Hand-over note, after the visit to the packaging line

They want a wheeled, air-powered pack opener. Rejected packs come off the line full, and today someone opens them with a hand knife to save the product. The machine should cut a pack open behind guards and drain the product into a tub. They plan on five a year.

**Packs:** round, 55 to 70 mm across, up to 120 mm long, up to 1.2 kg. One at a time, loaded by hand by a standing operator. Nobody should have to reach in to free the empty pack.

**Cut:** 350 N at the blade's edge, at 300 mm/s.

**Product:** pourable, with some lumps. Lumps over 25 mm must stay out of the tub.

**Tub:** their own stacking tub, 620 × 450 mm over the rim and 252 mm high. Full, it weighs 50 kg. It must come out without lifting anything else off.

**Supply:** plant air at 6 bar through a 10 mm hose with an ISO 6150 B coupling. There is no electricity where it stands.

**Room:** 850 × 850 mm on the floor, whichever way it was last pushed, supply hose not counted. No higher than 1,600 mm.

**Moving it:** one person rolls it between lines. Under 45 kg with the tub empty. It must not tip on a 10° slope, tub full or empty.

**Safety:** openings to ISO 13857 while the blade can move. Opening the machine must take the power off the blade before the way to it is clear, and pressing start must then do nothing.

**Rough use:** people lean on things, so allow 250 N downward on any handle or on whatever closes the cutting space.

**Cleaning:** hosed down with hot water. Everything the product touches must suit food.

The designer's answer:

## What the packs and the cut fix

A 70 mm pack needs a bore a little larger. Dairy tube of 76.2 × 1.6 mm gives 73 mm. The blade has to cross all of it: 73 mm of bore, 2.5 mm clear before and 4.5 mm past at the tip make an 80 mm stroke.

A 32 mm cylinder at 6 bar pushes 804 mm² × 0.6 = 482 N. With the regulator wide open at 8 bar it stalls at 643 N, and the load path is sized for that. At 300 mm/s it draws 804 × 300 mm³/s × 7 bar absolute, about 100 l/min of free air.

| Choice | Taken | Weighed | Why it loses |
|---|---|---|---|
| Cut | level blade through an upright barrel | upright ram pressing the pack onto a knife | needs 120 mm of stroke; over a mouth at 1,367 mm its cylinder ends above 1,600 mm and blocks loading |
| Cylinder bore | 32 mm | 25 mm | 491 mm² × 0.6 = 295 N, below 350 N |
| Barrel | 76.2 mm tube | 101.6 × 2 mm tube | 97.6 mm bore: longer stroke, and a 55 mm pack wanders 43 mm |
| Closures | lid, ledge and floor on one shaft | separate lid and floor | the floor could open with the air still on, so it needs a second interlock |
| Interlock | in the cylinder's supply | in the start signal only | the return stroke would still have power with the lid open |
| Side plates | 10 mm aluminium | 10 mm stainless | about 13 kg the pair against 4.5 kg |

## Getting a blade through a wet barrel

The barrel is two tubes with an acetal throat between them, split level with the blade. The lower half has a 2.4 mm pocket for the 2 mm blade, so machining sets the gap and nobody adjusts it. O-rings seal the tubes, a cord seals the parting face, and a silicone wiper strips the blade. Even drawn back, the blade's full width stays in the wiper.

The blade hangs 13.2 mm below the rod, so thrust tries to tip its carrier. Two acetal shoes run in blind grooves in the side plates. A grooved coupling floats in the carrier and keeps side load off the rod.

Force at the edge: 482 N, less an estimated 53 N for the wiper and 68 N for cylinder and guides, leaves 361 N.

## One hand movement for lid, ledge and floor

A 19.8 mm shaft, 77 mm right of the barrel's axis, carries a lid on top, a slotted floor gate below and a ledge between. It turns dry in two long acetal sleeves. The lid's weight rests on the upper one.

- **Shut:** the pack stands on the ledge, 12 mm under the blade. The base is sliced off and product runs through the gate's 10 mm slots.
- **90° to the rear:** the barrel is open for loading and the ledge is still in the bore.
- **135°:** the ledge has left the bore and the empty pack drops onto the mesh.

The ledge reaches 21.5 mm into the bore. A 55 mm pack pushed hard against the far wall still overlaps it by 3.5 mm. If a dropped pack strikes it with 250 N, 10 mm in from the bore's wall, the 3 mm ledge sees 250 × 34.5 / 48 mm³ = 180 MPa, taken on the hub's 32 mm width alone. That is close to the 205 MPa yield of 304, and 250 N is not the worst: 1.2 kg falling 184 mm from the mouth carries 2.2 J, which 250 N stops only over 9 mm. A stronger or cushioned ledge must be worked out.

The barrel ends 141.5 mm above the mesh, so even an uncut 120 mm pack falls clear. The gate passes 126 mm above the mesh. A cut pack is 107 mm tall, but an uncut one, or a cut one that lands on its own base, stands 120 mm high: with the mesh 15 mm higher, the gate would pass at 111 mm and strike it. The rails' upright flanges are 34 mm high, which leaves 2 mm under the mesh supports.

A sprung ball holds the three positions. It holds an estimated 0.88 N m, and the gates need about 0.2 N m on a 10° slope. Two 8 mm pins stop the swing. A hand's 22 N m puts 1,130 N on a pin, 5 mm from its root: 112 MPa.

## Air that the lid can shut off

The hose plugs into a self-venting coupling, then a filter-regulator, then a Y fitting. One branch goes through the interlock valve to the 5/2 main valve and the cylinder. The other goes through the palm button to the main valve's pilot. Letting go of the button returns the blade.

A cam on the shaft forces the interlock shut by about 13° of swing and vents the cylinder. The lid uncovers the bore only from 19°. The lid swings away from the button.

All tubes after the regulator are 6 mm. Two enter the head through grommets, and two pass the cylinder plate in 8 mm holes. That plate also walls off the ram, with 7 mm gaps above and below for wash water.

## The stand

Two bent tube hoops form the legs and carry the head. Each replaces two posts and a beam, which saves two corner welds. Under each leg, an arm of 12 mm plate sets the castor 45 mm farther out, both ways; a hole in it vents the weld and drains the leg. Folded rails carry the tub by its rim: 245 N each, 60 mm out from the fold, is about 10 MPa in the 4 mm flange. The tub slides out to the left under the mesh. The head hangs from its top plate on a tab at each hoop, and slots there take up 3 mm of weld scatter either way.

## Making five a year

No mould or die pays at this volume, so shapes suit sheet, bar and tube.

| Pieces | Material | Process |
|---|---|---|
| Hoops | 304 tube | bent, welded, polished |
| Tabs, rails, braces, mesh supports, cross bar | 304 sheet | laser, folded |
| Lid, floor gate, ledge, castor arms | 304 plate | laser; shaft pockets milled in lid and gate, arms tapped |
| Barrel tubes | 304 | sawn, faced |
| Shaft, coupling, ledge hub | 304 | turned |
| Carrier | 304 | milled |
| Blade, cam | 420 | laser or milled, hardened |
| Side and cross plates, barrel and pivot blocks, detent holder | 6061-T6 | milled |
| Top and bottom plates | 5052-H32 | laser, hard anodised |
| Throat, shoes, sleeves | acetal | milled or turned |
| Wipers | silicone | laser |

Bought: cylinder, valves, regulator, fittings, castors, handle, mesh, seals and screws.

## Build and blade change

Weld the frame, castor arms included, then screw in the castors. Close the throat on its seals, fit blade and carrier to the cylinder, and slide the throat over the blade. Build this between the side plates, push both barrel tubes home and clamp them. Lift the head under the hoops and hang it from the top plate. Then fit ledge, cam, shaft, gate and lid.

For a new blade, uncouple the hose and open the lid to vent the cylinder, take off the front half of the bottom plate, undo two screws from below and draw the blade out by its heel.

## Check against the brief

| Target | Verdict |
|---|---|
| Packs 55–70 × 120 mm | met for square-edged bases; rounded bases to be tested |
| 1.2 kg pack | met for a standing pack, 12 N; drops need the stronger ledge, then a test |
| 350 N at the edge | about 361 N near standstill; a pressure loss of 0.14 bar uses up the margin, so at 300 mm/s it counts as missed until a 40 mm cylinder is in and tested |
| 300 mm/s | interlock passes 200 l/min, 100 needed, or 158 with the 40 mm cylinder; to be tested |
| Empty pack released | ledge and gate clear the bore at 135°; dented packs, and where pack and base land, to be tested; missed if air fails in mid-stroke, as the blade then holds the pack under a lid that opens |
| Lumps over 25 mm | met, mesh opening 21.9 mm |
| Tub, 50 kg | met: 10 of 205 MPa in the rails, 16 mm free above the rim as it slides out |
| Air only, 6 bar | met: no electrics, ISO 6150 B coupling for 10 mm hose |
| 850 × 850 mm | met, about 820 × 805 mm with castors and brake levers at their worst |
| 1,600 mm high | met, 1,420 mm |
| Loaded standing | mouth at 1,367 mm, near shoulder height: to be tried by short operators; shorter hoops if too high |
| Under 45 kg | the pieces add up to about 37 kg; to be weighed, and rolled by one person |
| 10° slope | wheels turned inward stand 294 mm from centre; even with all mass at 1,209 mm that gives 13.7°; to be tested |
| ISO 13857 | met by 7 mm gaps 39 mm from the ram (20 asked) and 10 mm gate slots 150 mm from the blade (80 asked); the 8 mm drain slots, 45 mm from the ram, must be cut to 7 mm, as anything over 8 asks 80 |
| Power off before access | 13° against 19°; whether the cylinder vents within those 6° is to be worked out and tested; start then only shifts a main valve without air |
| 250 N leaning | gate about 90 MPa at the shaft pocket, loaded at the far end, and the lid, with its grip at 180 mm and not 122, 90 × 180 / 122 = 133 MPa, both of 205; open at 135°, the lid takes the load 204 mm off the head's middle, and the 5 mm top plate sees an estimated 124 of 193 MPa at its slots, to be tested; at 4 mm it would see 124 × 25 / 16 = 194 MPa |
| Hot wash, food contact | stainless, acetal, silicone and a mesh with food-grade coating in the product's way, acetal and silicone to be ordered in food grades; 23 °C of warming uses up the throat's 0.2 mm of side room, so it must be narrower; wash to be tested |
| Five a year | met, no tooling |

Trade-offs, and what they call for:

- The cutting force has only 3% in hand, and that only near standstill. It needs a 40 mm cylinder: 1,257 mm² × 0.6 = 754 N, at 158 l/min; the load path must then stand 1,005 N at 8 bar. Its wider caps and thicker rod call for a new coupling, carrier and cylinder plate, and for new tube runs beside it, all still to be worked out.
- The lid has no lock. If air fails in mid-stroke, the blade stays in the bore until the lid is shut and air returns. A bolt must hold the shaft until the ram is fully back; freeing a jam then takes a tool. How the ram, inside the head, draws a bolt on the shaft outside it has still to be worked out.
- Swinging the lid may take 35 N, and about 70 N would tip the empty stand. With the castors right under the legs and the grip 122 mm from the shaft, it would be 51 N against 59 N. So the castors stand 45 mm farther out each way (59 × 294 / 249 = 70 N) and the grip at 180 mm (51 × 122 / 180 = 35 N), at the price of 112 MPa in the stop pins. But 22 N m at a stop is 122 N at the grip, which would tip it: a tread for the operator's foot, or another hold-down, must be drawn.
- A 55 mm pack can lean about 9°, so its cut is not square.
- About a tenth of the product goes with the cut base and spills as that tips.
- The castors are zinc-plated steel and will rust first; stainless ones must replace them.

The model that follows has neither the 40 mm cylinder nor the bolt. Next, with release waiting on all five:

1. Draw the bolt and try it with the air cut in mid-stroke.
2. Pull at the lid of the empty stand, and lean on its top plate.
3. Draw the larger cylinder in, and measure its cut at 300 mm/s.
4. Drop cut packs on the mesh.
5. Change ledge, throat, drain slots and castors, and add the hold-down.

design.py (build123d, millimetres) builds the pieces and their assembly, and ends with product, the parts list, where each made piece names the folder of its shop programs. Its other words: bodies: what moves as one, the first standing still; joins: how the copies of a body hold; joints: a tree, each at 0 in the pose drawn; holds_by: the pair that keeps a setting, or hand, or load; loose: taken away before the rest moves; stops: copies that meet at the end of a range; followers: pushed along until they touch; springs: their two ends; cables: drawn only; order: each copy with the way it comes from, and how far; show: about six seconds of the product at work; prop: only held or worked on; carries: the load of its use; yearly: how many are made in a year; spec: the ratings, loads, sizes and flows of such a product; drives: what moves each axis; tools: tool points with their payload. Part 1 of 3:

FILE: design.py
"""Pneumatic product transfer unit: an air-driven blade slices the base off a pack in the barrel, and its product drains through a mesh into a tub."""
from math import acos, cos, degrees, radians, sin, tan

from build123d import *


# Threads and holes
PITCH = {3: 0.5, 4: 0.7, 5: 0.8, 6: 1, 8: 1.25, 10: 1.5, 12: 1.75}
CLEAR = {3: 3.4, 4: 4.5, 5: 5.5, 6: 6.6}
LEAD_IN = 0.5
PORT_D, PORT_PITCH, PORT_DEPTH, PORT_STUD = 9.7, 0.907, 7, 5.5  # G1/8, ISO 228; the studs' captive sealing rings are left out
SUPPLY_D, SUPPLY_PITCH, SUPPLY_DEPTH, SUPPLY_STUD = 13.2, 1.337, 10, 8  # G1/4, ISO 228

# Frame
TUBE_D, TUBE_WALL, BEND_R = 38.1, 1.6, 115
LEG = 281  # leg centres from the middle, both ways
LEG_INSIDE = LEG - TUBE_D / 2
HOOP_Z = 1278
CASTOR_H, STEM_D, STEM_L = 91, 12, 20
CASTOR_OUT, ARM_T, ARM_W, ARM_DRAIN = 45, 12, 44, 7  # an arm under each leg sets its castor this far out, both ways
CASTOR_AT = LEG + CASTOR_OUT
LEG_Z = CASTOR_H + ARM_T
ANGLE, ANGLE_T, ANGLE_R, ANGLE_L = 38, 3, 4, 568
BRACE_Z, RAIL_Z, SUPPORT_Z = 494, 865, 901
BRACE_HOLES, BRACE_GAUGE = (-220, 0, 220), 19
RAIL_T, RAIL_FLANGE, RAIL_H, RAIL_COPE = 4, 75, 34, 65  # the upright flange ends under the mesh supports
RAIL_Y = LEG + RAIL_T / 2
TUB_STOP_X, TUB_STOP_Y, RIVET_D, RIVET_HOLE = 270, 215.5, 5, 5.2  # rivets at the left end stop the tub going in, and leave it free to draw out
BAR_W, BAR_H, BAR_T, BAR_R, BAR_L = 28, 16, 2.5, 2.5, 506  # a channel
BAR_BOLT = LEG_INSIDE - BRACE_GAUGE

# Castors, tub and mesh
WHEEL_D, WHEEL_W, CENTRE_D, AXLE_D, TRAIL = 75, 20, 58, 8, 32
FORK_GAP, FORK_T, CROWN_Z, RACE_Z = 24, 2, 79, 85
CASTORS = {"front left": (-CASTOR_AT, -CASTOR_AT, 108), "front right": (CASTOR_AT, -CASTOR_AT, 130),
           "rear left": (-CASTOR_AT, CASTOR_AT, 208), "rear right": (CASTOR_AT, CASTOR_AT, 124)}
TUB_RIM, TUB_TOP, TUB_BASE, TUB_H, TUB_WALL, TUB_SKIRT, TUB_X = (620, 450), (555, 406), (510, 360), 252, 3, 16, -5
TUB_Z = RAIL_Z + RAIL_T + TUB_SKIRT
MESH_W, MESH_L, MESH_H, MESH_PITCH, WIRE_D, WIRE_Z = 510, 560, 5.5, 25, 3.15, 1.4
MESH_Z = SUPPORT_Z + ANGLE_T
LUMP_AT = (-100, -38)

# Head: heights are measured from the ram's axis
AXIS_Z = 1209
INNER, PLATE_T, PLATE_H, PLATE_L, PLATE_CORNER = 50, 10, 150, 628, 75
OUTER = INNER + PLATE_T
HOOP_UP = HOOP_Z - AXIS_Z
PLATE_TOP = HOOP_UP + TUBE_D / 2 + 2.4
NOTCH_W, NOTCH_SLACK, NOTCH_UNDER = 38.6, 3, 1  # room for the welded frame's scatter: beside the rear hoop, and under both
TAB_L, TAB_FLANGES, TAB_T, TAB_SCREWS = 50, (32, 24), 4, [(-15, 21), (15, 21)]  # the head is screwed to a tab on each hoop
PLATE_BOTTOM = PLATE_TOP - PLATE_H
COVER_T, COVER_BORE = 5, 78
TOP_SCREWS = [s * (LEG + d) for s in (-1, 1) for d in (-27.5, 27.5)]
HALF_SCREWS, HALF_GAP = (-215, -16), 0.5  # the bottom plate is in two halves
BOTTOM_SCREWS = [s * y for s in (1, -1) for y in HALF_SCREWS]
EDGE_X = INNER + PLATE_T / 2
DRAIN_Y, DRAIN = -120, (70, 8)  # for wash water
SEAT_DEPTH, SEAT_PLAY, SEAT_R = 1.5, 0.1, 5.5  # grooves that locate the cross pieces
SPAN = 2 * (INNER + SEAT_DEPTH)
CROSS_Y, CROSS_T, CROSS_SCREWS = 198, 12, (-25, 25)
GUARD_GAP = 7  # the cylinder plate walls off the ram, and leaves this above and below (ISO 13857)
CROSS_H, CROSS_UP = PLATE_H - 2 * GUARD_GAP, PLATE_TOP - PLATE_H / 2
TIE_H, TIE_UP = 130, 15
GUIDE_L, GUIDE_W, GUIDE_UP = 130, 10, -7
GROOVE_Y, GROOVE_L, GROOVE_DEPTH = -126.5, 119, 6.5  # the ram's shoes run in blind grooves, in line with the slots
FLUTE_Y, FLUTE_UP, FLUTE_L, FLUTE_W, FLUTE_DEPTH = 36, 34, 68, 10, 1
SIDE_THREAD, BLOCK_THREAD, M4_THREAD = 15, 19, 14
TUBE_HOLES = {"power": (-167, 72), "signal": (-167, 53)}
PASSAGES, PASSAGE_D = {"power": (26, 72), "pilot": (12, 72)}, 8  # the tubes' ways through the cylinder plate
TUBE_HOLE_D, GROMMET_D, GROMMET_BORE, GROMMET_LIP = 12, 15, 7, 2
TOOL_HOLE = 11  # way in for keys and screwdrivers, with nothing that moves behind it

# Barrel
# It takes packs of 55 to 70 across and up to 120 long, such as a 330 ml can: these fall clear of its mouth, which is 141 above the mesh.
BARREL_D, BARREL_WALL, BARREL_END = 76.2, 1.6, 158
BARREL_BORE = BARREL_D - 2 * BARREL_WALL
BLOCK_UPS, BLOCK_SCREWS = (-46, 76), (-70, -38, 38)
BLOCK_T, BLOCK_FRONT, BLOCK_BACK, BLOCK_BORE = 20, -80, 46, 76.5
JAW_X, JAW_ROOT, JAW_RAMP = 48.5, -20, 8  # the right jaw stands clear of the side plate, so that the pinch screw can draw it in
LUG_W, LUG_END, PINCH_Y, PINCH_HOLE, SLIT = 40, 66, 57, 7, 2

# Cylinder: ISO 15552, 32 bore
BORE, STROKE, ROD_D = 32, 80, 12
CAP_W, CAP_L, CAP_BOLTS, CAP_BOSS = 45, 26, 32.5, 12.5
REAR_SPIGOT, CAP_RECESS, CAP_RECESS_AT = 4, (3, 11, 14), (8.5, 15)
CYLINDER_L = 94 + STROKE
SPIGOT_D, SPIGOT_L, ROD_OUT, ROD_THREAD, ROD_PITCH, ROD_THREAD_L = 30, 16, 26, 10, 1.25, 22
PISTON_L = CYLINDER_L - 2 * CAP_L - STROKE
CUSHION_D, CUSHION_L = 16, 18
CAP_PORT, CAP_NEEDLE = (3, 13), (-7, 13)  # across, and from the cap's outer face
CYLINDER_Y = -CROSS_Y - CROSS_T / 2
REAR_Y = CYLINDER_Y - CYLINDER_L

# Ram: lengths are measured from the barrel's axis, at full stroke
NUT_T = 5
COUPLING_Y = CYLINDER_Y + ROD_OUT + 1 + NUT_T
COUPLING_D, COUPLING_L, COUPLING_BODY, COUPLING_AF, NECK_D, NECK_L = 22, 18, 5, 19, 15, 8.2
BLADE_T, BLADE_W, BLADE_TIP, BLADE_SWEEP, BEVEL = 2, 74.5, 41, 12, 12
BLADE_SCREWS, BLADE_THREAD, BLADE_PLAY = [(-27, -74), (27, -74)], 10, 0.2
BLADE_CORNER = BLADE_TIP - BLADE_W / 2 * tan(radians(BLADE_SWEEP))
PARTING = GUIDE_UP - GUIDE_W / 2
BLADE_UP = PARTING - BLADE_PLAY - BLADE_T / 2
CARRIER_FRONT = COUPLING_Y + COUPLING_BODY + STROKE
# The carrier stops 7.5 short of the throat and the blade 8 short of its pocket's end; ISO 15552 lets the rod end 3.4 farther out.
CARRIER_HALF, CARRIER_END, CARRIER_HIGH, WING_X, WING_END = 47.5, -67, 8, 33, -104
LIP, T_NECK, T_HEAD, T_ROOM, STEP_Y, STEP_H = 8, 16, 31, 7, -81, 1.5
BLADE_SEAT = BLADE_UP + BLADE_T / 2
CARRIER_LOW = BLADE_SEAT - STEP_H
SHOE_Y, SHOE_L, SHOE_W, SHOE_T, SHOE_THREAD = -87, 30, 9.85, 8, 8
SHOE_FLANGE, SHOE_FLANGE_T, SHOE_SEAT, SHOE_SCREWS = (34, 16), 2.3, 4.5, (-8, 8)

# Throat: it closes the barrel round the blade, like the body of a knife gate valve; its tongues fill the side plates' slots
THROAT_W, THROAT_L, THROAT_TOP, THROAT_LOW = 99.8, 119, 10, -35.8
TONGUE_X, TONGUE_W, RUN_OUT, POCKET_R = 56, 9.9, 8, 4.5
BLADE_GAP, GAP_W = BLADE_T + 2 * BLADE_PLAY, BLADE_W + 0.5
UPPER_SHOULDER, LOWER_SHOULDER = -2, -31.5  # the barrel's two tubes are pushed home on these
THROAT_SCREWS, THROAT_THREAD = [(s * 45.5, y) for s in (-1, 1) for y in (-46, 0, 46)], 9.2
RING_BORE, CORD_D, RING_GROOVE_D, RING_GROOVE_W, RING_UP = 76, 2, 79.3, 2.7, 5
SEAL_X, SEAL_END, SEAL_R, SEAL_W, SEAL_DEPTH = 40.3, 53.5, 8, 2.5, 1.5
WIPER_T, WIPER_GRIP, REST_GRIP = 2, 0.2, 0.1  # each lip is drawn this far into what it wipes
WIPER_Y, BLADE_WIPER, WIPER_GROOVE = -56, (84, 10), (87, 9.6)
WIPER_ROOM = (76, 2.7)  # across the blade the groove lets the squeezed lips bulge; its ends hold the wiper against the cord

# Pack rest: a sector on the pivot shaft, whose rim is a ledge in the barrel 12 under the blade. It leaves the bore between LOAD and EJECT.
REST_R, REST_T, REST_UP, REST_ARC, REST_PLAY = 62, 3, -27.5, (114, 285), 0.5
REST_SLOT, REST_WIPER, REST_SLIT, RECESS_DEPTH = (124, 5), (130, 12), 113, 1.6
LIP_ROOM, LIP_ROOM_DEPTH = (116, 9), 2.8  # a step in the recess: only the rest wiper's rim is clamped, and its lips are free
HUB_D, HUB_H, HUB_PIN_UP, HUB_BOLT_R, HUB_THREAD = 32, 18, 13, 13, 6.5
HUB_SCREWS = [(HUB_BOLT_R * cos(radians(a)), HUB_BOLT_R * sin(radians(a))) for a in (60, 180, 300)]
HUB_UP = REST_UP + REST_T / 2

# Lid and floor gate: outlines are measured from the barrel's axis
PIVOT_X, LOAD, EJECT = 77, -90, -135  # both to the rear, away from the button
GATE_T, GATE_UP = 8, 165
GATE_FRONT = [(-46, 30), (-46, -42), (-20, -62), (36, -62), (92, -12)]
GATE_BACK = [(92, 12), (20, 44), (-30, 44)]
GRATE, GRATE_W = [(-27, 46), (-9, 70), (9, 70), (27, 46)], 10  # x and length of the slots through which the product falls
SHAFT_D, SHAFT_AF, TENON_L, SHAFT_THREAD = 19.8, 11.9, 5, 15
POCKET, POCKET_DEPTH = (22, 12, 3), 4  # the shaft's ends bottom in these pockets
SHAFT_END = GATE_UP + POCKET_DEPTH
SLEEVE_D = 30
SLEEVE_BORE, SLEEVE_SEAT, SLEEVE_PLAY, END_PLAY = 20, 25, 0.1, 1  # the sleeves have room to grow in a hot wash
BARB_D, BARB_L, BARB_ROOM = 25.7, 2.8, (27, 3)  # the lower sleeve hangs by a barb
FINGERS, FINGER_SLIT, FINGER_L = 6, 3, 15  # the barb sits on fingers, which the shaft then locks
BARB_LEAD = (BARB_D - SLEEVE_SEAT + SLEEVE_PLAY) / 2 + LEAD_IN
UPPER_SLEEVE_L = GATE_UP - BLOCK_UPS[1] + BLOCK_T / 2
LOWER_SLEEVE_L = GATE_UP + BLOCK_UPS[0] + BLOCK_T / 2 - END_PLAY
PIVOT_W, PIVOT_L, TABLE_W, TABLE_END = 35, 94, 32, 88
PIVOT_SCREWS = BLOCK_SCREWS[1:]
TABLE_UP = BLOCK_UPS[1] - BLOCK_T / 2
CAM_R, CAM_T, CAM_H, NOSE_AT, NOSE_R = 16, 8, 30, 24, 6
CAM_UP, CAM_PIN_D, CAM_PIN_L, CAM_PIN_UP, HUB_FILLET = TABLE_UP - END_PLAY - CAM_H, 5, 30, 11.5, 1
CAM_LIFT, VEE_SLOPE, VEE_R, VEE_H, VEE_FILLET = 3.5, 30, 4.5, 20.5, 0.5  # the interlock's roller drops into this vee only when the lid is shut
DETENT_R, DETENT_DEPTH, DETENT_TRACK = 3.25, 1.2, 8
DETENT_D, DETENT_L, DETENT_BORE, DETENT_SPRING_L, BALL_D = 10, 23, 17, 12.7, 6
DETENT_Y, DETENT_UP = CAM_R + 0.5, CAM_UP + DETENT_TRACK / 2
HOLDER, HOLDER_Y, HOLDER_UP, HOLDER_SCREWS = (28, 14, 40), 25, 29, (15, 26)
FLANK, NOSE_ANGLE = degrees(acos((CAM_R - NOSE_R) / NOSE_AT)), -EJECT / 2
STOP_D, STOP_L, STOP_AT = 8, 30, 28  # for 22 N m, a hand's full force on the handle
STOP_ANGLE = NOSE_ANGLE + FLANK - degrees(acos((CAM_R + STOP_D / 2) / STOP_AT))
STOPS = [(STOP_AT * cos(radians(a)), STOP_AT * sin(radians(a))) for a in (STOP_ANGLE, -STOP_ANGLE)]
WASHERS = {4: (4.3, 9, 0.8), 5: (5.3, 10, 1), 6: (6.4, 12, 1.6)}  # ISO 7089: bore, outside, thickness
HANDLE_SPAN, HANDLE_L, HANDLE_H, HANDLE_W, HANDLE_SEAT, EAR_R = 180, 196, 38, 20, 9, 9
HANDLE_BUSH = 8.5  # the screws' heads reach over the bushes and hold the handle down

# Air parts
AIR_D, HOSE_D, FITTING_H = 6, 10, 16
VALVE_AT, VALVE = (-INNER, -246, 2), (18, 27, 82)
VALVE_PORTS, VALVE_FOOT = {"4": -15, "1": 0, "2": 15}, -39
VALVE_EXHAUSTS, VALVE_SCREWS, VALVE_THREAD = (-15, 15), [(8.5, -31), (-8.5, 31)], 7.3
ELBOW_W, ELBOW_OUT, ELBOW_ASIDE = 14, 10, 13
SPOOL_D, SPOOL_L, SPOOL_TRAVEL, SPOOL_PLAY, WAIST_D = 8, 54, 6, 0.05, 4
WORK_WAYS, EXHAUST_WAYS, WAY_D, VALVE_SPRING_L = (-12, 0, 12), (-18, 18), 3, 16
REGULATOR_AT, REGULATOR_W = (OUTER + 16, -235, 8), 32
REGULATOR_SCREWS, Y_SPREAD, Y_L = [(-11, 11), (11, 11)], 6.5, 34
BOWL_UP, BOWL_L, KNOB_UP = -29, 48, 26
BOWL_THREAD, GAUGE_AT = 24, (REGULATOR_W / 2, 0, -14)
PLUG_L, SLEEVE_END, ADAPTER_END, SOCKET_L = 36, 46, 84, 104
BUTTON_Y, BUTTON_D, BUTTON_H, BUTTON_TRAVEL = -105, 40, 49, 4
BUTTON_NECK, BUTTON_HOLE, BEZEL_H = 22, 22.5, 30  # IEC 60947-5-1 panel hole
BUTTON_VALVE, BUTTON_PORTS, BUTTON_WAYS, BUTTON_VENT, STEM_END = (30, 40, 55), (-35, -19), (-32, -22), -15, -36
INTERLOCK_X, INTERLOCK, INTERLOCK_SCREWS, ROLLER_R = 32, (56, 28, 28), [(8, 9), (44, -9)], 5
INTERLOCK_PORTS, INTERLOCK_WAYS, INTERLOCK_WAY_D, INTERLOCK_VENT, PLUNGER_END = (10, 26), (13, 23), 2.5, 28.5, 35
ROLLER_AT = CAM_R - CAM_LIFT + ROLLER_R

ON = (Align.CENTER, Align.CENTER, Align.MIN)
UNDER = (Align.CENTER, Align.CENTER, Align.MAX)
X, Y, Z = Vector(1, 0, 0), Vector(0, 1, 0), Vector(0, 0, 1)


def pegs(points, way, d, length, mode=Mode.ADD):
    """Round bosses that start at the points and run along way."""
    with Locations(*[Plane(p, z_dir=way).location for p in points]):
        Cylinder(d / 2, length, align=ON, mode=mode)


def holes(points, way, d, depth):
    pegs(points, way, d, depth, Mode.SUBTRACT)


def tapped(points, way, d, depth, pitches=3):
    """Blind threads, with the core drilled some pitches deeper."""
    holes(points, way, d, depth)
    holes(points, way, d - PITCH[d], depth + pitches * PITCH[d])


def rims(part, d):
    return part.edges().filter_by(GeomType.CIRCLE).filter_by(lambda e: abs(2 * e.radius - d) < 1e-4)


def half_section(*points):
    """(radius, z) outline of a round piece."""
    with BuildSketch(Plane.XZ) as s:
        Polygon(*points, align=None)
    return s.sketch


def hexagon(af, z=0):
    with BuildSketch(Plane.XY.offset(z)) as s:
        RegularPolygon(af / 2, 6, major_radius=False)
    return s.sketch


def folded(wide, high, t, r):
    """Section of a folded angle: heel at the origin, one flange along +y, the other up."""
    with BuildSketch(Plane.YZ) as s:
        Polygon((0, 0), (wide, 0), (wide, t), (t, t), (t, high), (0, high), align=None)
        fillet(s.vertices().sort_by_distance((t, t, 0))[0], r)
        fillet(s.vertices().sort_by_distance((0, 0, 0))[0], r + t)
    return s.sketch


# ---------------------------------------------------------------- Frame
def make_hoop():
    with BuildPart() as p:
        with BuildLine(Plane.XZ):
            FilletPolyline((-LEG, 0), (-LEG, HOOP_Z - LEG_Z), (LEG, HOOP_Z - LEG_Z), (LEG, 0), radius=BEND_R)
        with BuildSketch():
            with Locations((-LEG, 0)):
                Circle(TUBE_D / 2)
                Circle(TUBE_D / 2 - TUBE_WALL, mode=Mode.SUBTRACT)
        sweep()
    return p.part


def make_hoop_tab():
    with BuildPart() as p:
        extrude(folded(*TAB_FLANGES, TAB_T, ANGLE_R), TAB_L / 2, both=True)
        holes([(x, y, 0) for x, y in TAB_SCREWS], Z, 5, TAB_T)
    return p.part


def make_castor_arm():
    """The leg stands at the origin; the castor's stem screws into the far end."""
    with BuildPart() as p:
        with BuildSketch():
            with Locations((CASTOR_OUT / 2, CASTOR_OUT / 2)):
                SlotCenterToCenter(CASTOR_OUT * 2 ** 0.5, ARM_W, rotation=45)
        extrude(amount=ARM_T)
        holes([(CASTOR_OUT, CASTOR_OUT, 0)], Z, STEM_D, ARM_T)
        holes([(0, 0, 0)], Z, ARM_DRAIN, ARM_T)  # vents the weld and drains the leg
    return p.part


def make_side_brace():
    with BuildPart() as p:
        extrude(folded(ANGLE, ANGLE, ANGLE_T, ANGLE_R), ANGLE_L / 2, both=True)
        holes([(x, BRACE_GAUGE, 0) for x in BRACE_HOLES], Z, CLEAR[6], ANGLE_T)
    return p.part


def make_mesh_support():
    with BuildPart() as p:
        extrude(folded(ANGLE, ANGLE, ANGLE_T, ANGLE_R), ANGLE_L / 2, both=True)
    return p.part


def make_tub_rail():
    with BuildPart() as p:
        extrude(folded(RAIL_FLANGE, RAIL_H, RAIL_T, ANGLE_R), LEG_INSIDE, both=True)
        with BuildSketch():  # the flange is coped round the legs
            with Locations((0, RAIL_FLANGE)):
                Rectangle(2 * LEG, RAIL_COPE, align=(Align.CENTER, Align.MAX))
            with Locations([(x, RAIL_Y - LEG) for x in (-LEG, LEG)]):
                Circle(TUBE_D / 2 + 0.1, mode=Mode.SUBTRACT)
        extrude(amount=RAIL_T)
        holes([(s * TUB_STOP_X, RAIL_Y - TUB_STOP_Y, 0) for s in (-1, 1)], Z, RIVET_HOLE, RAIL_T)  # at both ends: one rail serves front and rear
    return p.part


def make_cross_bar():
    with BuildPart() as p:
        extrude(folded(BAR_W / 2, BAR_H, BAR_T, BAR_R), BAR_L / 2, both=True)
        mirror(about=Plane.XZ.offset(-BAR_W / 2))
        holes([(s * BAR_BOLT, BAR_W / 2, 0) for s in (-1, 1)], Z, CLEAR[6], BAR_T)
    return p.part


# ---------------------------------------------------------------- Head
CROSS_HOLES = [(s * CROSS_Y, z) for s in (-1, 1) for z in CROSS_SCREWS]
SIDE_HOLES = CROSS_HOLES + [(y, z) for z in BLOCK_UPS for y in BLOCK_SCREWS]
RIGHT_HOLES = [(y, z) for y, z in SIDE_HOLES if y != PIVOT_SCREWS[1]]
PLATE_HOLES, SEAT_END = {-1: SIDE_HOLES, 1: RIGHT_HOLES}, {-1: BLOCK_BACK, 1: JAW_ROOT}
THROTTLES_AT = (VALVE_AT[0] + VALVE[0] / 2, VALVE_AT[1] + VALVE[1] / 2 + ELBOW_OUT, 0)
VALVE_HOLES = [(VALVE_AT[1] + y, VALVE_AT[2] + z) for y, z in VALVE_SCREWS]
REGULATOR_HOLES = [(REGULATOR_AT[1] + y, REGULATOR_AT[2] + z) for y, z in REGULATOR_SCREWS]


def side_plate(side):
    """What both side plates share. The inner face lies at x = 0, the outer one toward side."""
    end, foot, knee = PLATE_L / 2, PLATE_L / 2 - PLATE_CORNER, PLATE_BOTTOM + PLATE_CORNER
    notch = HOOP_UP - TUBE_D / 2 - NOTCH_UNDER + NOTCH_W
    with BuildPart() as p:
        with BuildSketch(Plane.YZ) as s:
            Polygon((-end, PLATE_TOP), (-end, knee), (-foot, PLATE_BOTTOM), (foot, PLATE_BOTTOM), (end, knee), (end, PLATE_TOP), align=None)
            with Locations((-LEG, notch)):
                SlotOverall(2 * NOTCH_W, NOTCH_W, rotation=90, mode=Mode.SUBTRACT)
            with Locations((LEG, notch)):
                RectangleRounded(NOTCH_W + 2 * NOTCH_SLACK, 2 * NOTCH_W, NOTCH_W / 2, mode=Mode.SUBTRACT)
            chamfer(s.vertices().group_by(Axis.Y)[-1].filter_by(lambda v: abs(v.X) < end - 1), 2 * LEAD_IN)
            with Locations((0, GUIDE_UP)):
                SlotOverall(GUIDE_L, GUIDE_W, mode=Mode.SUBTRACT)
        extrude(amount=PLATE_T, dir=X * side)
        with BuildSketch(Plane.YZ):  # seats
            with Locations((-CROSS_Y, CROSS_UP)):
                RectangleRounded(CROSS_T + SEAT_PLAY, CROSS_H + 2 * SEAT_R, SEAT_R)
            with Locations((CROSS_Y, TIE_UP)):
                RectangleRounded(CROSS_T + SEAT_PLAY, TIE_H + 2 * SEAT_R, SEAT_R)
            with Locations([((BLOCK_FRONT + SEAT_END[side]) / 2, z) for z in BLOCK_UPS]):
                RectangleRounded(SEAT_END[side] - BLOCK_FRONT + 2 * SEAT_R, BLOCK_T + SEAT_PLAY, SEAT_R)
        extrude(amount=SEAT_DEPTH, dir=X * side, mode=Mode.SUBTRACT)
        with BuildSketch(Plane.YZ):
            with Locations((GROOVE_Y, GUIDE_UP)):
                SlotOverall(GROOVE_L, GUIDE_W)
        extrude(amount=GROOVE_DEPTH, dir=X * side, mode=Mode.SUBTRACT)
        holes([(0, y, z) for y, z in PLATE_HOLES[side]], X * side, CLEAR[6], PLATE_T)
        tapped([(side * PLATE_T / 2, y, PLATE_TOP) for y in TOP_SCREWS], -Z, 4, M4_THREAD)
        tapped([(side * PLATE_T / 2, y, PLATE_BOTTOM) for y in BOTTOM_SCREWS], Z, 4, M4_THREAD)
    return p.part


def make_left_plate():
    plate = side_plate(-1)
    with BuildPart() as p:
        add(plate)
        with BuildSketch(Plane.YZ.offset(-PLATE_T)):
            with Locations((-FLUTE_Y, FLUTE_UP), (FLUTE_Y, FLUTE_UP)):
                SlotOverall(FLUTE_L, FLUTE_W, rotation=90)
        extrude(amount=FLUTE_DEPTH, mode=Mode.SUBTRACT)
        tapped([(0, y, z) for y, z in VALVE_HOLES], -X, 4, VALVE_THREAD, pitches=2)
    return p.part


def make_right_plate():
    plate = side_plate(1)
    with BuildPart() as p:
        add(plate)
        with BuildSketch(Plane.YZ):  # the pack rest passes through
            with Locations((0, REST_UP)):
                SlotOverall(*REST_SLOT)
        extrude(amount=PLATE_T, mode=Mode.SUBTRACT)
        with BuildSketch(Plane.YZ):  # its wiper lies here, pressed by the throat
            with Locations((0, REST_UP)):
                SlotOverall(*[size + 2 * WIPER_GRIP for size in REST_WIPER])
        extrude(amount=RECESS_DEPTH, mode=Mode.SUBTRACT)
        with BuildSketch(Plane.YZ):
            with Locations((0, REST_UP)):
                SlotOverall(*LIP_ROOM)
        extrude(amount=LIP_ROOM_DEPTH, mode=Mode.SUBTRACT)
        holes([(0, y, z) for y, z in TUBE_HOLES.values()], X, TUBE_HOLE_D, PLATE_T)
        holes([(0, PINCH_Y, z) for z in BLOCK_UPS], X, TOOL_HOLE, PLATE_T)
        holes([(0, y, z) for y, z in REGULATOR_HOLES], X, 4, PLATE_T)
        holes([(0, HOLDER_Y, z) for z in HOLDER_SCREWS], X, 4, PLATE_T)
        holes([(0, PIVOT_SCREWS[1], z) for z in BLOCK_UPS], X, 6, PLATE_T)
    return p.part


TAB_HOLES = [(x, s * (LEG_INSIDE - y)) for s in (-1, 1) for x, y in TAB_SCREWS]


def make_top_plate():
    with BuildPart() as p:
        with BuildSketch():
            RectangleRounded(2 * OUTER, PLATE_L, 2)
            Circle(COVER_BORE / 2, mode=Mode.SUBTRACT)
            with Locations(TAB_HOLES):
                SlotCenterToCenter(2 * NOTCH_SLACK, CLEAR[5], rotation=90, mode=Mode.SUBTRACT)
        extrude(amount=COVER_T)
        holes([(0, BUTTON_Y, 0)], Z, BUTTON_HOLE, COVER_T)
        holes([THROTTLES_AT, (CAP_NEEDLE[0], CYLINDER_Y - CAP_NEEDLE[1], 0)], Z, TOOL_HOLE, COVER_T)
        holes([(s * EDGE_X, y, 0) for s in (-1, 1) for y in TOP_SCREWS], Z, CLEAR[4], COVER_T)
    return p.part


def make_bottom_plate():
    """One half. The front one is the service cover of blade and carrier."""
    with BuildPart() as p:
        with BuildSketch():
            with Locations((0, -HALF_GAP / 2)):
                RectangleRounded(2 * OUTER, PLATE_L / 2 - PLATE_CORNER - HALF_GAP / 2, 2, align=(Align.CENTER, Align.MAX))
            Circle(COVER_BORE / 2, mode=Mode.SUBTRACT)
            with Locations((0, DRAIN_Y)):
                SlotOverall(*DRAIN, mode=Mode.SUBTRACT)
        extrude(amount=COVER_T)
        holes([THROTTLES_AT], Z, TOOL_HOLE, COVER_T)
        holes([(s * EDGE_X, y, 0) for s in (-1, 1) for y in HALF_SCREWS], Z, CLEAR[4], COVER_T)
    return p.part


CAP_CORNERS = [(a * CAP_BOLTS / 2, b * CAP_BOLTS / 2) for a in (-1, 1) for b in (-1, 1)]


def make_cylinder_plate():
    with BuildPart() as p:
        with Locations((0, 0, CROSS_UP)):  # the gap beneath lets wash water out, but no finger in
            Box(SPAN, CROSS_T, CROSS_H)
        holes([(0, -CROSS_T / 2, 0)], Y, SPIGOT_D, CROSS_T)  # ISO 15552 mounting face
        chamfer(rims(p, SPIGOT_D).sort_by(Axis.Y)[0], LEAD_IN)
        holes([(x, -CROSS_T / 2, z) for x, z in CAP_CORNERS], Y, CLEAR[6], CROSS_T)
        holes([(x, -CROSS_T / 2, z) for x, z in PASSAGES.values()], Y, PASSAGE_D, CROSS_T)
        chamfer(rims(p, PASSAGE_D), LEAD_IN)
        for s in (-1, 1):
            tapped([(s * SPAN / 2, 0, z) for z in CROSS_SCREWS], X * -s, 6, SIDE_THREAD)
    return p.part


def make_tie_plate():
    with BuildPart() as p:
        with Locations((0, 0, TIE_UP)):
            Box(SPAN, CROSS_T, TIE_H)
        for s in (-1, 1):
            tapped([(s * SPAN / 2, 0, z) for z in CROSS_SCREWS], X * -s, 6, SIDE_THREAD)
    return p.part


def block_outline():
    half, lug = SPAN / 2, LUG_W / 2
    with BuildSketch() as s:
        Polygon((-half, BLOCK_FRONT), (half, BLOCK_FRONT), (half, JAW_ROOT - JAW_RAMP), (JAW_X, JAW_ROOT), (JAW_X, BLOCK_BACK),
                (lug, BLOCK_BACK), (lug, LUG_END), (-lug, LUG_END), (-lug, BLOCK_BACK), (-half, BLOCK_BACK), align=None)
        fillet([s.vertices().sort_by_distance(at)[0] for at in ((JAW_X, JAW_ROOT, 0), (lug, BLOCK_BACK, 0), (-lug, BLOCK_BACK, 0))], SEAT_R)
    return s.sketch


def make_barrel_block():
    with BuildPart() as p:
        extrude(block_outline(), BLOCK_T / 2, both=True)
        Hole(BLOCK_BORE / 2)
        chamfer(rims(p, BLOCK_BORE), LEAD_IN)
        Box(SLIT, LUG_END, BLOCK_T, align=(Align.CENTER, Align.MIN, Align.CENTER), mode=Mode.SUBTRACT)
        holes([(0, PINCH_Y, 0)], X, PINCH_HOLE, LUG_W / 2)
        holes([(0, PINCH_Y, 0)], -X, 6, LUG_W / 2)
        tapped([(-SPAN / 2, y, 0) for y in BLOCK_SCREWS], X, 6, BLOCK_THREAD)
        tapped([(SPAN / 2, y, 0) for y in BLOCK_SCREWS if y < JAW_ROOT], -X, 6, BLOCK_THREAD)
    return p.part


def barrel_tube(length):
    with BuildPart() as p:
        Cylinder(BARREL_D / 2, length, align=ON)
        Hole(BARREL_BORE / 2)
        chamfer(rims(p, BARREL_D), LEAD_IN)
    return p.part


def make_barrel():
    return barrel_tube(BARREL_END - UPPER_SHOULDER)


def make_lower_barrel():
    return barrel_tube(BARREL_END + LOWER_SHOULDER)


# ---------------------------------------------------------------- Throat and its seals
def wiper_groove():
    with BuildSketch(Plane.XY.offset(BLADE_UP)) as s:
        with Locations((0, WIPER_Y)):
            SlotOverall(WIPER_GROOVE[0], WIPER_T)
            SlotOverall(*WIPER_ROOM)
    return s.sketch


def blade_pocket():
    """Open to the front; behind the bore it follows the blade's edge."""
    half, start, corner = GAP_W / 2, -THROAT_L / 2 - 2 * POCKET_R, BLADE_CORNER + RUN_OUT
    with BuildSketch(Plane.XY.offset(PARTING)) as s:
        Polygon((-half, start), (half, start), (half, corner), (0, BLADE_TIP + RUN_OUT), (-half, corner), align=None)
        fillet(s.vertices(), POCKET_R)
    return s.sketch


def seal_line(z):
    """From one end of the blade wiper round the pocket to the other."""
    start = WIPER_Y + WIPER_T / 2
    with BuildLine(Plane.XY.offset(z)) as line:
        FilletPolyline((-SEAL_X, start), (-SEAL_X, SEAL_END), (SEAL_X, SEAL_END), (SEAL_X, start), radius=SEAL_R)
    return line.wire()


def make_upper_throat():
    with BuildPart() as p:
        with Locations((0, 0, PARTING)):
            Box(THROAT_W, THROAT_L, THROAT_TOP - PARTING, align=ON)
            Box(2 * TONGUE_X, THROAT_L, TONGUE_W, align=ON)
        chamfer(p.edges().filter_by(Axis.Y).filter_by(lambda e: abs(e.center().X) > TONGUE_X - 0.1), LEAD_IN)
        Hole(BARREL_BORE / 2)
        holes([(0, 0, UPPER_SHOULDER)], Z, BLOCK_BORE, THROAT_TOP - UPPER_SHOULDER)
        chamfer(rims(p, BLOCK_BORE).sort_by(Axis.Z)[-1], LEAD_IN)
        holes([(0, 0, RING_UP - RING_GROOVE_W / 2)], Z, RING_GROOVE_D, RING_GROOVE_W)
        extrude(wiper_groove(), WIPER_GROOVE[1] / 2, mode=Mode.SUBTRACT)
        holes([(x, y, PARTING) for x, y in THROAT_SCREWS], Z, CLEAR[4], THROAT_TOP - PARTING)
    return p.part


def make_lower_throat():
    with BuildSketch(Plane.XY.offset(PARTING)) as seal_groove:
        make_face(seal_line(0).offset_2d(SEAL_W / 2).edges())
    with BuildPart() as p:
        with Locations((0, 0, PARTING)):
            Box(THROAT_W, THROAT_L, PARTING - THROAT_LOW, align=UNDER)
        Hole(BARREL_BORE / 2)
        holes([(0, 0, THROAT_LOW)], Z, BLOCK_BORE, LOWER_SHOULDER - THROAT_LOW)
        holes([(0, 0, THROAT_LOW)], Z, RING_GROOVE_D, RING_GROOVE_W)  # the block beneath closes this groove
        chamfer(rims(p, BLOCK_BORE).sort_by(Axis.Z)[0], LEAD_IN)
        extrude(blade_pocket(), -BLADE_GAP, mode=Mode.SUBTRACT)
        extrude(wiper_groove(), WIPER_GROOVE[1] / 2, both=True, mode=Mode.SUBTRACT)
        extrude(seal_groove.sketch, SEAL_DEPTH, dir=-Z, mode=Mode.SUBTRACT)
        with Locations((PIVOT_X, 0, REST_UP)):
            Cylinder(REST_R + REST_PLAY, REST_T + 2 * REST_PLAY, mode=Mode.SUBTRACT)
        tapped([(x, y, PARTING) for x, y in THROAT_SCREWS], -Z, 4, THROAT_THREAD, pitches=2)
    return p.part


def make_throat_seal():
    line = seal_line(PARTING - SEAL_DEPTH / 2)
    with BuildPart() as p:
        with BuildSketch(Plane(line @ 0, z_dir=line % 0)):
            Circle(CORD_D / 2)
        sweep(path=line)
    return p.part


def make_barrel_seal():
    with BuildPart() as p:
        Torus((RING_BORE + CORD_D) / 2, CORD_D / 2)
    return p.part


def wiper(outside, width, thickness, grip):
    """A strip with a slit that grips a plate of that width and thickness."""
    with BuildPart() as p:
        with BuildSketch():
            add(outside)
            RectangleRounded(width, thickness - 2 * grip, 0.5, mode=Mode.SUBTRACT)
        extrude(amount=WIPER_T)
    return p.part


def make_blade_wiper():
    return wiper(RectangleRounded(*BLADE_WIPER, 1), BLADE_W, BLADE_T, WIPER_GRIP)


def make_rest_wiper():
    return wiper(SlotOverall(*REST_WIPER), REST_SLIT, REST_T, REST_GRIP)


# ---------------------------------------------------------------- Ram
def make_coupling():
    with BuildPart() as p:
        r, neck, head = COUPLING_D / 2, NECK_D / 2, COUPLING_BODY + NECK_L
        revolve(half_section((0, 0), (r, 0), (r, COUPLING_BODY), (neck, COUPLING_BODY), (neck, head), (r, head), (r, COUPLING_L), (0, COUPLING_L)))
        ends = rims(p, COUPLING_D).sort_by(Axis.Z)
        chamfer([ends[0], ends[-1]], LEAD_IN)
        Hole(ROD_THREAD / 2)
        with Locations([(0, s * (COUPLING_AF / 2 + 2), 0) for s in (-1, 1)]):  # spanner flats
            Box(COUPLING_D, 4, COUPLING_BODY, align=ON, mode=Mode.SUBTRACT)
    return p.part


def carrier_outline():
    right = [(WING_X, CARRIER_FRONT), (WING_X, WING_END), (CARRIER_HALF, WING_END), (CARRIER_HALF, CARRIER_END)]
    with BuildSketch() as s:
        Polygon(*right, *[(-x, y) for x, y in reversed(right)], align=None)
        fillet([s.vertices().sort_by_distance((x, CARRIER_FRONT, 0))[0] for x in (-WING_X, WING_X)], SEAT_R)
    return s.sketch


def make_carrier():
    outline = carrier_outline()
    with BuildPart() as p:
        with BuildSketch(Plane.XY.offset(CARRIER_LOW)):
            add(outline)
            with Locations((0, CARRIER_FRONT + LIP / 2)):  # T-slot for the coupling
                Rectangle(T_NECK, LIP + 2, mode=Mode.SUBTRACT)
            with Locations((0, CARRIER_FRONT + LIP + T_ROOM / 2)):
                SlotOverall(T_HEAD, T_ROOM, mode=Mode.SUBTRACT)
        extrude(amount=CARRIER_HIGH - CARRIER_LOW)
        with Locations((0, STEP_Y, CARRIER_LOW)):  # the step takes the blade's thrust
            Box(2 * INNER, CARRIER_END - STEP_Y, STEP_H, align=(Align.CENTER, Align.MIN, Align.MIN), mode=Mode.SUBTRACT)
        tapped([(x, y, BLADE_SEAT) for x, y in BLADE_SCREWS], Z, 5, BLADE_THREAD)
        for side in (-1, 1):
            tapped([(side * CARRIER_HALF, SHOE_Y + y, GUIDE_UP) for y in SHOE_SCREWS], X * -side, 3, SHOE_THREAD)
    return p.part


def make_guide_shoe():
    with BuildPart() as p:
        with BuildSketch():
            RectangleRounded(*SHOE_FLANGE, 3)
        extrude(amount=SHOE_FLANGE_T)
        with BuildSketch():
            SlotOverall(SHOE_L, SHOE_W)
        extrude(amount=SHOE_T)
        chamfer(p.edges().group_by(Axis.Z)[-1], LEAD_IN)
        with Locations([(x, 0, SHOE_T) for x in SHOE_SCREWS]):
            CounterBoreHole(CLEAR[3] / 2, 3, SHOE_T - SHOE_SEAT)
    return p.part


def blade_outline():
    half = BLADE_W / 2
    with BuildSketch() as s:
        Polygon((-half, STEP_Y), (half, STEP_Y), (half, BLADE_CORNER), (0, BLADE_TIP), (-half, BLADE_CORNER), align=None)
        with Locations(BLADE_SCREWS):
            Circle(CLEAR[5] / 2, mode=Mode.SUBTRACT)
    return s.sketch


def make_blade():
    """It hangs under the carrier. With the front bottom plate off, it is unscrewed from below and drawn out of the throat by its heel."""
    with BuildPart() as p:
        extrude(blade_outline(), BLADE_T)
        for s in (-1, 1):  # bevelled from both faces, so that the blade neither dives nor climbs
            ahead = Vector(s * sin(radians(BLADE_SWEEP)), cos(radians(BLADE_SWEEP)), 0)
            for face in (Z, -Z):
                split(bisect_by=Plane((0, BLADE_TIP, BLADE_T / 2), z_dir=ahead * sin(radians(BEVEL)) + face * cos(radians(BEVEL))), keep=Keep.BOTTOM)
    return p.part


# ---------------------------------------------------------------- Lid, floor gate and their pivot
def swing_plate():
    """Outline of the lid or the gate about the pivot."""
    with BuildSketch() as s:
        Polygon(*[(x - PIVOT_X, y) for x, y in GATE_FRONT + GATE_BACK], align=None)
        fillet(s.vertices(), 3)
    return s.sketch


def pocket(z):
    with BuildSketch(Plane.XY.offset(z)) as s:
        RectangleRounded(*POCKET)
    return s.sketch


def make_lid():
    with BuildPart() as p:
        extrude(swing_plate(), GATE_T)
        pegs([(-HANDLE_SPAN, 0, 0)], Z, 2 * EAR_R, GATE_T)
        with Locations((-HANDLE_SPAN, 0, 0)):  # the ear's arm
            Box(HANDLE_SPAN / 2, 2 * EAR_R, GATE_T, align=(Align.MIN, Align.CENTER, Align.MIN))
        extrude(pocket(0), POCKET_DEPTH, mode=Mode.SUBTRACT)
        holes([(0, 0, 0), (-HANDLE_SPAN, 0, 0)], Z, CLEAR[6], GATE_T)
    return p.part


def make_floor_gate():
    """It lets the product through, keeps a hand from the blade, and holds the pack's base until the lid is opened."""
    with BuildPart() as p:
        extrude(swing_plate(), GATE_T)
        with BuildSketch():
            for x, length in GRATE:
                with Locations((x - PIVOT_X, 0)):
                    SlotOverall(length, GRATE_W, rotation=90)
        extrude(amount=GATE_T, mode=Mode.SUBTRACT)
        extrude(pocket(GATE_T), -POCKET_DEPTH, mode=Mode.SUBTRACT)
        holes([(0, 0, 0)], Z, CLEAR[6], GATE_T)
    return p.part


def make_pack_rest():
    """Its ledge stops short of the barrel's middle, so the base that is cut off tips over and spills."""
    start, end = REST_ARC
    with BuildPart() as p:
        with BuildSketch() as s:
            with BuildLine():
                rim = CenterArc((0, 0), REST_R, start, end - start)
                Polyline(rim @ 1, (0, 0), rim @ 0)
            make_face()
            Circle(HUB_D / 2)
            fillet(s.vertices().filter_by(lambda v: Vector(v).length > REST_R - 1), 2)
        extrude(amount=REST_T)
        Hole(SLEEVE_BORE / 2 + 0.1)
        holes([(x, y, 0) for x, y in HUB_SCREWS], Z, CLEAR[3], REST_T)
    return p.part


def make_rest_hub():
    with BuildPart() as p:
        Cylinder(HUB_D / 2, HUB_H, align=ON)
        Hole(SLEEVE_BORE / 2)
        chamfer(p.edges().group_by(Axis.Z)[-1], LEAD_IN)
        tapped([(x, y, 0) for x, y in HUB_SCREWS], Z, 3, HUB_THREAD)
        holes([(0, -HUB_D / 2, HUB_PIN_UP)], Y, CAM_PIN_D, HUB_D)
    return p.part


PIN_UPS = (CAM_UP + CAM_PIN_UP, HUB_UP + HUB_PIN_UP)


def make_pivot_shaft():
    with BuildPart() as p:
        Cylinder(SHAFT_D / 2, 2 * SHAFT_END)
        chamfer(rims(p, SHAFT_D), LEAD_IN)
        with Locations([(0, a * SHAFT_AF, b * SHAFT_END) for a in (-1, 1) for b in (-1, 1)]):
            Box(SLEEVE_D, SHAFT_AF, 2 * TENON_L, mode=Mode.SUBTRACT)
        for s in (-1, 1):
            tapped([(0, 0, s * SHAFT_END)], Z * -s, 6, SHAFT_THREAD)
        holes([(0, -SHAFT_D / 2, z) for z in PIN_UPS], Y, CAM_PIN_D, SHAFT_D)
    return p.part


def sleeve(length):
    with BuildPart() as p:
        Cylinder((SLEEVE_SEAT - SLEEVE_PLAY) / 2, BLOCK_T, align=ON)
        pegs([(0, 0, BLOCK_T)], Z, SLEEVE_D, length - BLOCK_T)
        Hole(SLEEVE_BORE / 2)
        levels = p.edges().filter_by(GeomType.CIRCLE).group_by(Axis.Z)
        chamfer(levels[0] + levels[-1], LEAD_IN)
    return p.part


def make_upper_sleeve():  # it floats, captive between its block and the lid
    return sleeve(UPPER_SLEEVE_L)


def make_lower_sleeve():
    plain = sleeve(LOWER_SLEEVE_L)
    root = BARB_D / 2 - BARB_LEAD
    with BuildPart() as p:
        add(plain)
        revolve(half_section((root, 0), (BARB_D / 2, BARB_LEAD), (BARB_D / 2, BARB_L), (root, BARB_L)))
        with PolarLocations(0, FINGERS):
            Box(BARB_D, FINGER_SLIT, FINGER_L, align=(Align.MIN, Align.CENTER, Align.MIN), mode=Mode.SUBTRACT)
    return p.part


def sleeve_block():
    with BuildPart() as p:
        with Locations((OUTER - PIVOT_X + PIVOT_W / 2, 0, 0)):
            Box(PIVOT_W, PIVOT_L, BLOCK_T)
        Hole(SLEEVE_SEAT / 2)
        chamfer(rims(p, SLEEVE_SEAT), LEAD_IN)
        holes([(OUTER - PIVOT_X, y, 0) for y in PIVOT_SCREWS], X, CLEAR[6], PIVOT_W)
    return p.part


def make_pivot_block():
    block = sleeve_block()
    with BuildPart() as p:
        add(block)
        holes([(0, 0, BLOCK_T / 2)], -Z, *BARB_ROOM)
    return p.part


def make_cam_table():
    """It carries the upper sleeve; cam, stop pins and interlock hang under it, well above the product."""
    block, root = sleeve_block(), OUTER - PIVOT_X + PIVOT_W
    with BuildPart() as p:
        add(block)
        with Locations(((root + TABLE_END) / 2, 0, 0)):
            Box(TABLE_END - root, TABLE_W, BLOCK_T)
        fillet([p.edges().filter_by(Axis.Z).sort_by_distance((root, s * TABLE_W / 2, 0))[0] for s in (-1, 1)], 8)
        holes([(x, y, -BLOCK_T / 2) for x, y in STOPS], Z, STOP_D, BLOCK_T)
        tapped([(INTERLOCK_X + x, y, -BLOCK_T / 2) for x, y in INTERLOCK_SCREWS], Z, 4, M4_THREAD)
    return p.part


def cam_outline():
    """The nose that meets the stop pins."""
    c, s = cos(radians(FLANK)), sin(radians(FLANK))
    with BuildSketch(Plane.XY.rotated((0, 0, NOSE_ANGLE))) as outline:
        with BuildLine():
            heel = ThreePointArc((CAM_R * c, CAM_R * s), (-CAM_R, 0), (CAM_R * c, -CAM_R * s))
            nose = ThreePointArc((NOSE_AT + NOSE_R * c, -NOSE_R * s), (NOSE_AT + NOSE_R, 0), (NOSE_AT + NOSE_R * c, NOSE_R * s))
            Line(heel @ 1, nose @ 0)
            Line(nose @ 1, heel @ 0)
        make_face()
    return outline.sketch


def make_cam():
    """13 degrees of swing force the interlock's roller out of the vee and shut off the air; the lid uncovers the bore from 19."""
    outline, reach, shoulder = cam_outline(), NOSE_AT + 2 * NOSE_R, CAM_H - CAM_T
    root = ROLLER_AT - ROLLER_R / cos(radians(VEE_SLOPE))
    with BuildPart() as vee:
        with BuildSketch() as s:
            Polygon((root, 0), *[(root + CAM_R * tan(radians(VEE_SLOPE)), y) for y in (-CAM_R, CAM_R)], align=None)
            fillet(s.vertices().sort_by(Axis.X)[0], VEE_R)
        extrude(amount=VEE_H)
        fillet(vee.edges().group_by(Axis.Z)[-1], VEE_FILLET)
    with BuildPart() as p:
        with BuildSketch(Plane.XZ.rotated((0, 0, NOSE_ANGLE))) as s:
            Polygon((0, 0), (CAM_R, 0), (CAM_R, shoulder), (reach, shoulder), (reach, CAM_H), (0, CAM_H), align=None)
            fillet(s.vertices().sort_by_distance((CAM_R, shoulder, 0))[0], HUB_FILLET)
        revolve()
        extrude(outline, CAM_H, mode=Mode.INTERSECT)
        add(vee.part, mode=Mode.SUBTRACT)
        with BuildSketch():
            for swing in (0, LOAD, EJECT):  # detent notches
                with PolarLocations(CAM_R + DETENT_R - DETENT_DEPTH, 1, 90 - swing):
                    Circle(DETENT_R)
        extrude(amount=DETENT_TRACK, mode=Mode.SUBTRACT)
        Hole(SLEEVE_BORE / 2)
        chamfer(rims(p, SLEEVE_BORE), LEAD_IN)
        holes([(0, -CAM_R, CAM_PIN_UP)], Y, CAM_PIN_D, 2 * CAM_R)
    return p.part


def make_detent_holder():
    with BuildPart() as p:
        with Locations((0, 0, HOLDER_UP)):
            Box(*HOLDER, align=(Align.MIN, Align.CENTER, Align.CENTER))
        holes([(PIVOT_X - OUTER, -HOLDER[1] / 2, DETENT_UP)], Y, DETENT_D, HOLDER[1])
        holes([(0, 0, z) for z in HOLDER_SCREWS], X, CLEAR[4], HOLDER[0])
    return p.part

# ---------------------------------------------------------------- Bought: castors, tub, mesh, handle
def make_castor_stem():
    with BuildPart() as p:
        revolve(half_section((0, CROWN_Z - 2.5), (8, CROWN_Z - 2.5), (8, CROWN_Z - 0.1), (5, CROWN_Z - 0.1), (5, RACE_Z), (19.5, RACE_Z), (19.5, CASTOR_H), (0, CASTOR_H)))
        fillet(rims(p, 39), 2.5)
        pegs([(0, 0, CASTOR_H)], Z, STEM_D, STEM_L)
    return p.part


def make_castor_fork():
    axle, half = WHEEL_D / 2, FORK_GAP / 2 + FORK_T
    with BuildPart() as p:
        pegs([(0, 0, CROWN_Z - 7)], Z, 42, RACE_Z - CROWN_Z + 7)
        fillet(rims(p, 42).sort_by(Axis.Z)[-1], 4)
        with BuildSketch(Plane.XZ) as s:
            Polygon((-14, CROWN_Z + 2), (-14, CROWN_Z - 7), (TRAIL - 4, axle - 11), (TRAIL + 12, axle - 7), (TRAIL - 2, CROWN_Z + 2), align=None)
            fillet(s.vertices().filter_by(lambda v: v.X > 0), 7)
        extrude(amount=half, both=True)
        holes([(0, 0, CROWN_Z)], -Z, FORK_GAP - 1, 8)
        with Locations((TRAIL, 0, CROWN_Z)):
            Box(2 * TRAIL + 30, FORK_GAP, CROWN_Z, align=UNDER, mode=Mode.SUBTRACT)
        holes([(0, 0, CROWN_Z)], Z, 10.1, RACE_Z - CROWN_Z)
        pegs([(TRAIL, -half, axle)], Y, AXLE_D - 0.1, 2 * half)
        for side in (-1, 1):  # the axle's riveted heads
            pegs([(TRAIL, side * half, axle)], Y * side, 12, 3)
    return p.part


def make_castor_brake():  # it rocks on the axle to lock the wheel, but is drawn fast to the fork
    with BuildPart() as p:
        with BuildSketch(Plane.XZ):
            Polygon((-40, 22), (-40, 17), (-8, -10), (8, -10), (40, 17), (40, 22), (24, 22), (0, 11), (-24, 22), align=None)
            Circle(6, mode=Mode.SUBTRACT)
        extrude(amount=FORK_T)
        with Locations((-32, -7, 22), (32, -7, 22)):  # treads
            Box(16, 14, FORK_T, align=UNDER)
    return p.part


def make_wheel_centre():
    r, w, hub = CENTRE_D / 2, WHEEL_W / 2, FORK_GAP / 2 - 0.2
    with BuildPart() as p:
        upper = [(AXLE_D / 2, hub), (9, hub), (11, 6), (r - 5, 6), (r - 3, w), (r, w)]
        revolve(half_section(*[(x, -z) for x, z in upper], *reversed(upper)))
    return p.part


def make_tyre():
    with BuildPart() as p:
        Cylinder(WHEEL_D / 2, WHEEL_W)
        fillet(rims(p, WHEEL_D), 6)
        Hole(CENTRE_D / 2)
    return p.part


def tub_body(inset):
    with BuildPart() as p:
        for (length, width), z in ((TUB_BASE, inset - TUB_H), (TUB_TOP, 0)):
            with BuildSketch(Plane.XY.offset(z)):
                RectangleRounded(length - 2 * inset, width - 2 * inset, 42 - inset)
        loft(ruled=True)
        fillet(p.edges().group_by(Axis.Z)[0], 30 - inset)
    return p.part


def make_tub():
    outside, inside = tub_body(0), tub_body(TUB_WALL)
    with BuildPart() as p:
        with BuildSketch():
            RectangleRounded(*TUB_RIM, 22)
        extrude(amount=-TUB_SKIRT)
        fillet(p.edges().group_by(Axis.Z)[-1], 6)
        with BuildSketch(Plane.XY.offset(-TUB_WALL)):
            RectangleRounded(TUB_RIM[0] - 2 * TUB_WALL, TUB_RIM[1] - 2 * TUB_WALL, 22 - TUB_WALL)
        extrude(amount=-TUB_SKIRT, mode=Mode.SUBTRACT)
        with Locations((0, 0, -TUB_WALL)):  # ribs under the end grips
            with GridLocations(0, 120, 1, 4):
                Box(TUB_RIM[0] - TUB_WALL, TUB_WALL, 2 * TUB_SKIRT + 4, align=UNDER)
        add(outside)
        add(inside, mode=Mode.SUBTRACT)
    return p.part


def make_mesh():
    across, along = MESH_W // MESH_PITCH // 2, MESH_L // MESH_PITCH // 2
    with BuildPart() as p:
        pegs([(i * MESH_PITCH, -MESH_L / 2, WIRE_Z) for i in range(-across, across + 1)], Y, WIRE_D, MESH_L)
        pegs([(-MESH_W / 2, i * MESH_PITCH, MESH_H - WIRE_Z) for i in range(-along, along + 1)], X, WIRE_D, MESH_W)
        Box(MESH_W, MESH_L, MESH_H, align=ON, mode=Mode.INTERSECT)  # the round wires have a small flat where they bear
    return p.part


def make_product_lump():
    with BuildPart() as p:
        with BuildSketch():
            RectangleRounded(46, 36, 9)
        extrude(amount=32, taper=6)
        fillet(p.edges().group_by(Axis.Z)[-1], 5)
    return p.part


def make_handle():
    end = HANDLE_L / 2
    with BuildPart() as p:
        with BuildSketch(Plane.XZ) as s:
            right = [(end - 22, HANDLE_H - 9), (end - 22, 0), (end, 0), (end, 14), (end - 20, HANDLE_H)]
            Polygon(*right, *[(-x, z) for x, z in reversed(right)], align=None)
            fillet(s.vertices().filter_by(lambda v: v.Y > 1), 4)
        extrude(amount=HANDLE_W / 2, both=True)
        fillet(p.edges().filter_by(lambda e: abs(e.center().Y) > 1 and e.center().Z > 1), 2)
        with Locations([(s * HANDLE_SPAN / 2, 0, HANDLE_H) for s in (-1, 1)]):
            CounterBoreHole(HANDLE_BUSH / 2, 5.5, HANDLE_H - HANDLE_SEAT)
    return p.part


def make_handle_bush():
    return ring(CLEAR[6], HANDLE_BUSH, HANDLE_SEAT)


# ---------------------------------------------------------------- Bought: the cylinder, along z, ports toward +y
def cylinder_section(z, flats):
    with BuildSketch(Plane.XY.offset(z)) as s:
        RectangleRounded(flats, flats, 5)
        with Locations(CAP_CORNERS):
            Circle(CAP_BOSS / 2)
    return s.sketch


def cylinder_cap(side):
    """The outer face lies at z = 0; side mirrors port and needle, so that both caps have them in line."""
    with BuildPart() as p:
        extrude(cylinder_section(0, CAP_W - 9), 4)
        with BuildSketch(Plane.XY.offset(4)):
            RectangleRounded(CAP_W, CAP_W, CAP_BOSS / 2)
        extrude(amount=CAP_L - 4)
        with Locations([(a * CAP_W / 2, b * CAP_RECESS_AT[0], CAP_RECESS_AT[1]) for a in (-1, 1) for b in (-1, 1)]):  # cast recesses beside a rib
            Box(*CAP_RECESS, mode=Mode.SUBTRACT)
        holes([(x, y, 0) for x, y in CAP_CORNERS], Z, CLEAR[6], CAP_L)
        holes([(x, y, 0) for x, y in CAP_CORNERS], Z, 10, 18)
        holes([(0, 0, CAP_L)], -Z, CUSHION_D + 1, CUSHION_L + 2)
        port = [(side * CAP_PORT[0], CAP_W / 2, CAP_PORT[1])]
        holes(port, -Y, PORT_D, PORT_DEPTH)
        holes(port, -Y, 5, CAP_W / 2)
        holes([(side * CAP_NEEDLE[0], CAP_W / 2, CAP_NEEDLE[1])], -Y, 5, 8)
        holes([(side * CAP_NEEDLE[0], CAP_W / 2, CAP_NEEDLE[1])], -Y, 2, CAP_W / 2)
        holes([(side * CAP_NEEDLE[0], 11, CAP_NEEDLE[1])], Z, 1.5, CAP_L)  # cushion bypass
    return p.part


def make_rear_cap():
    cap = cylinder_cap(-1)
    with BuildPart() as p:
        add(cap)
        Cylinder(SPIGOT_D / 2 - 0.05, REAR_SPIGOT, align=UNDER)
        chamfer(p.edges().group_by(Axis.Z)[0], LEAD_IN)
    return p.part


def make_front_cap():
    cap = cylinder_cap(1)
    with BuildPart() as p:
        add(cap)
        Cylinder(SPIGOT_D / 2 - 0.05, SPIGOT_L, align=UNDER)
        chamfer(p.edges().group_by(Axis.Z)[0], LEAD_IN)
        Hole(ROD_D / 2 + 1)
        holes([(0, 0, -SPIGOT_L)], Z, 20, 7)
    return p.part


def make_cylinder_tube():
    length = CYLINDER_L - 2 * CAP_L
    with BuildPart() as p:
        extrude(cylinder_section(0, CAP_W - 3), length)
        Hole(BORE / 2)
        holes([(x, y, 0) for x, y in CAP_CORNERS], Z, 6, length)
    return p.part


def make_cap_bolt():
    with BuildPart() as p:
        Cylinder(4.75, 18, align=ON)
        Cylinder(3, CAP_L + 14, align=ON)
        extrude(hexagon(6.2), 3, mode=Mode.SUBTRACT)
        holes([(0, 0, 0)], Z, 6, 16)
    return p.part


def make_cushion_needle():
    with BuildPart() as p:
        revolve(half_section((0, -12), (0.4, -12), (0.9, -8), (2.5, -8), (2.5, -0.5), (0, -0.5)))
        Box(5, 0.8, 1.5, align=UNDER, mode=Mode.SUBTRACT)
    return p.part


def ring(bore, outside, length):
    with BuildPart() as p:
        Cylinder(outside / 2, length, align=ON)
        Hole(bore / 2)
    return p.part


PISTON_GROOVE_D, PISTON_GROOVE_W, SEAL_GROOVES, MAGNET_GROOVE = 24, 5, (4, 33), 18.5


def make_rod_bush():
    return ring(ROD_D + 0.05, ROD_D + 2, 15)


def make_rod_seal():  # lip seals are plain rings of their fitted size
    return ring(ROD_D, 20, 7)


def make_piston_seal():
    return ring(PISTON_GROOVE_D, BORE, PISTON_GROOVE_W)
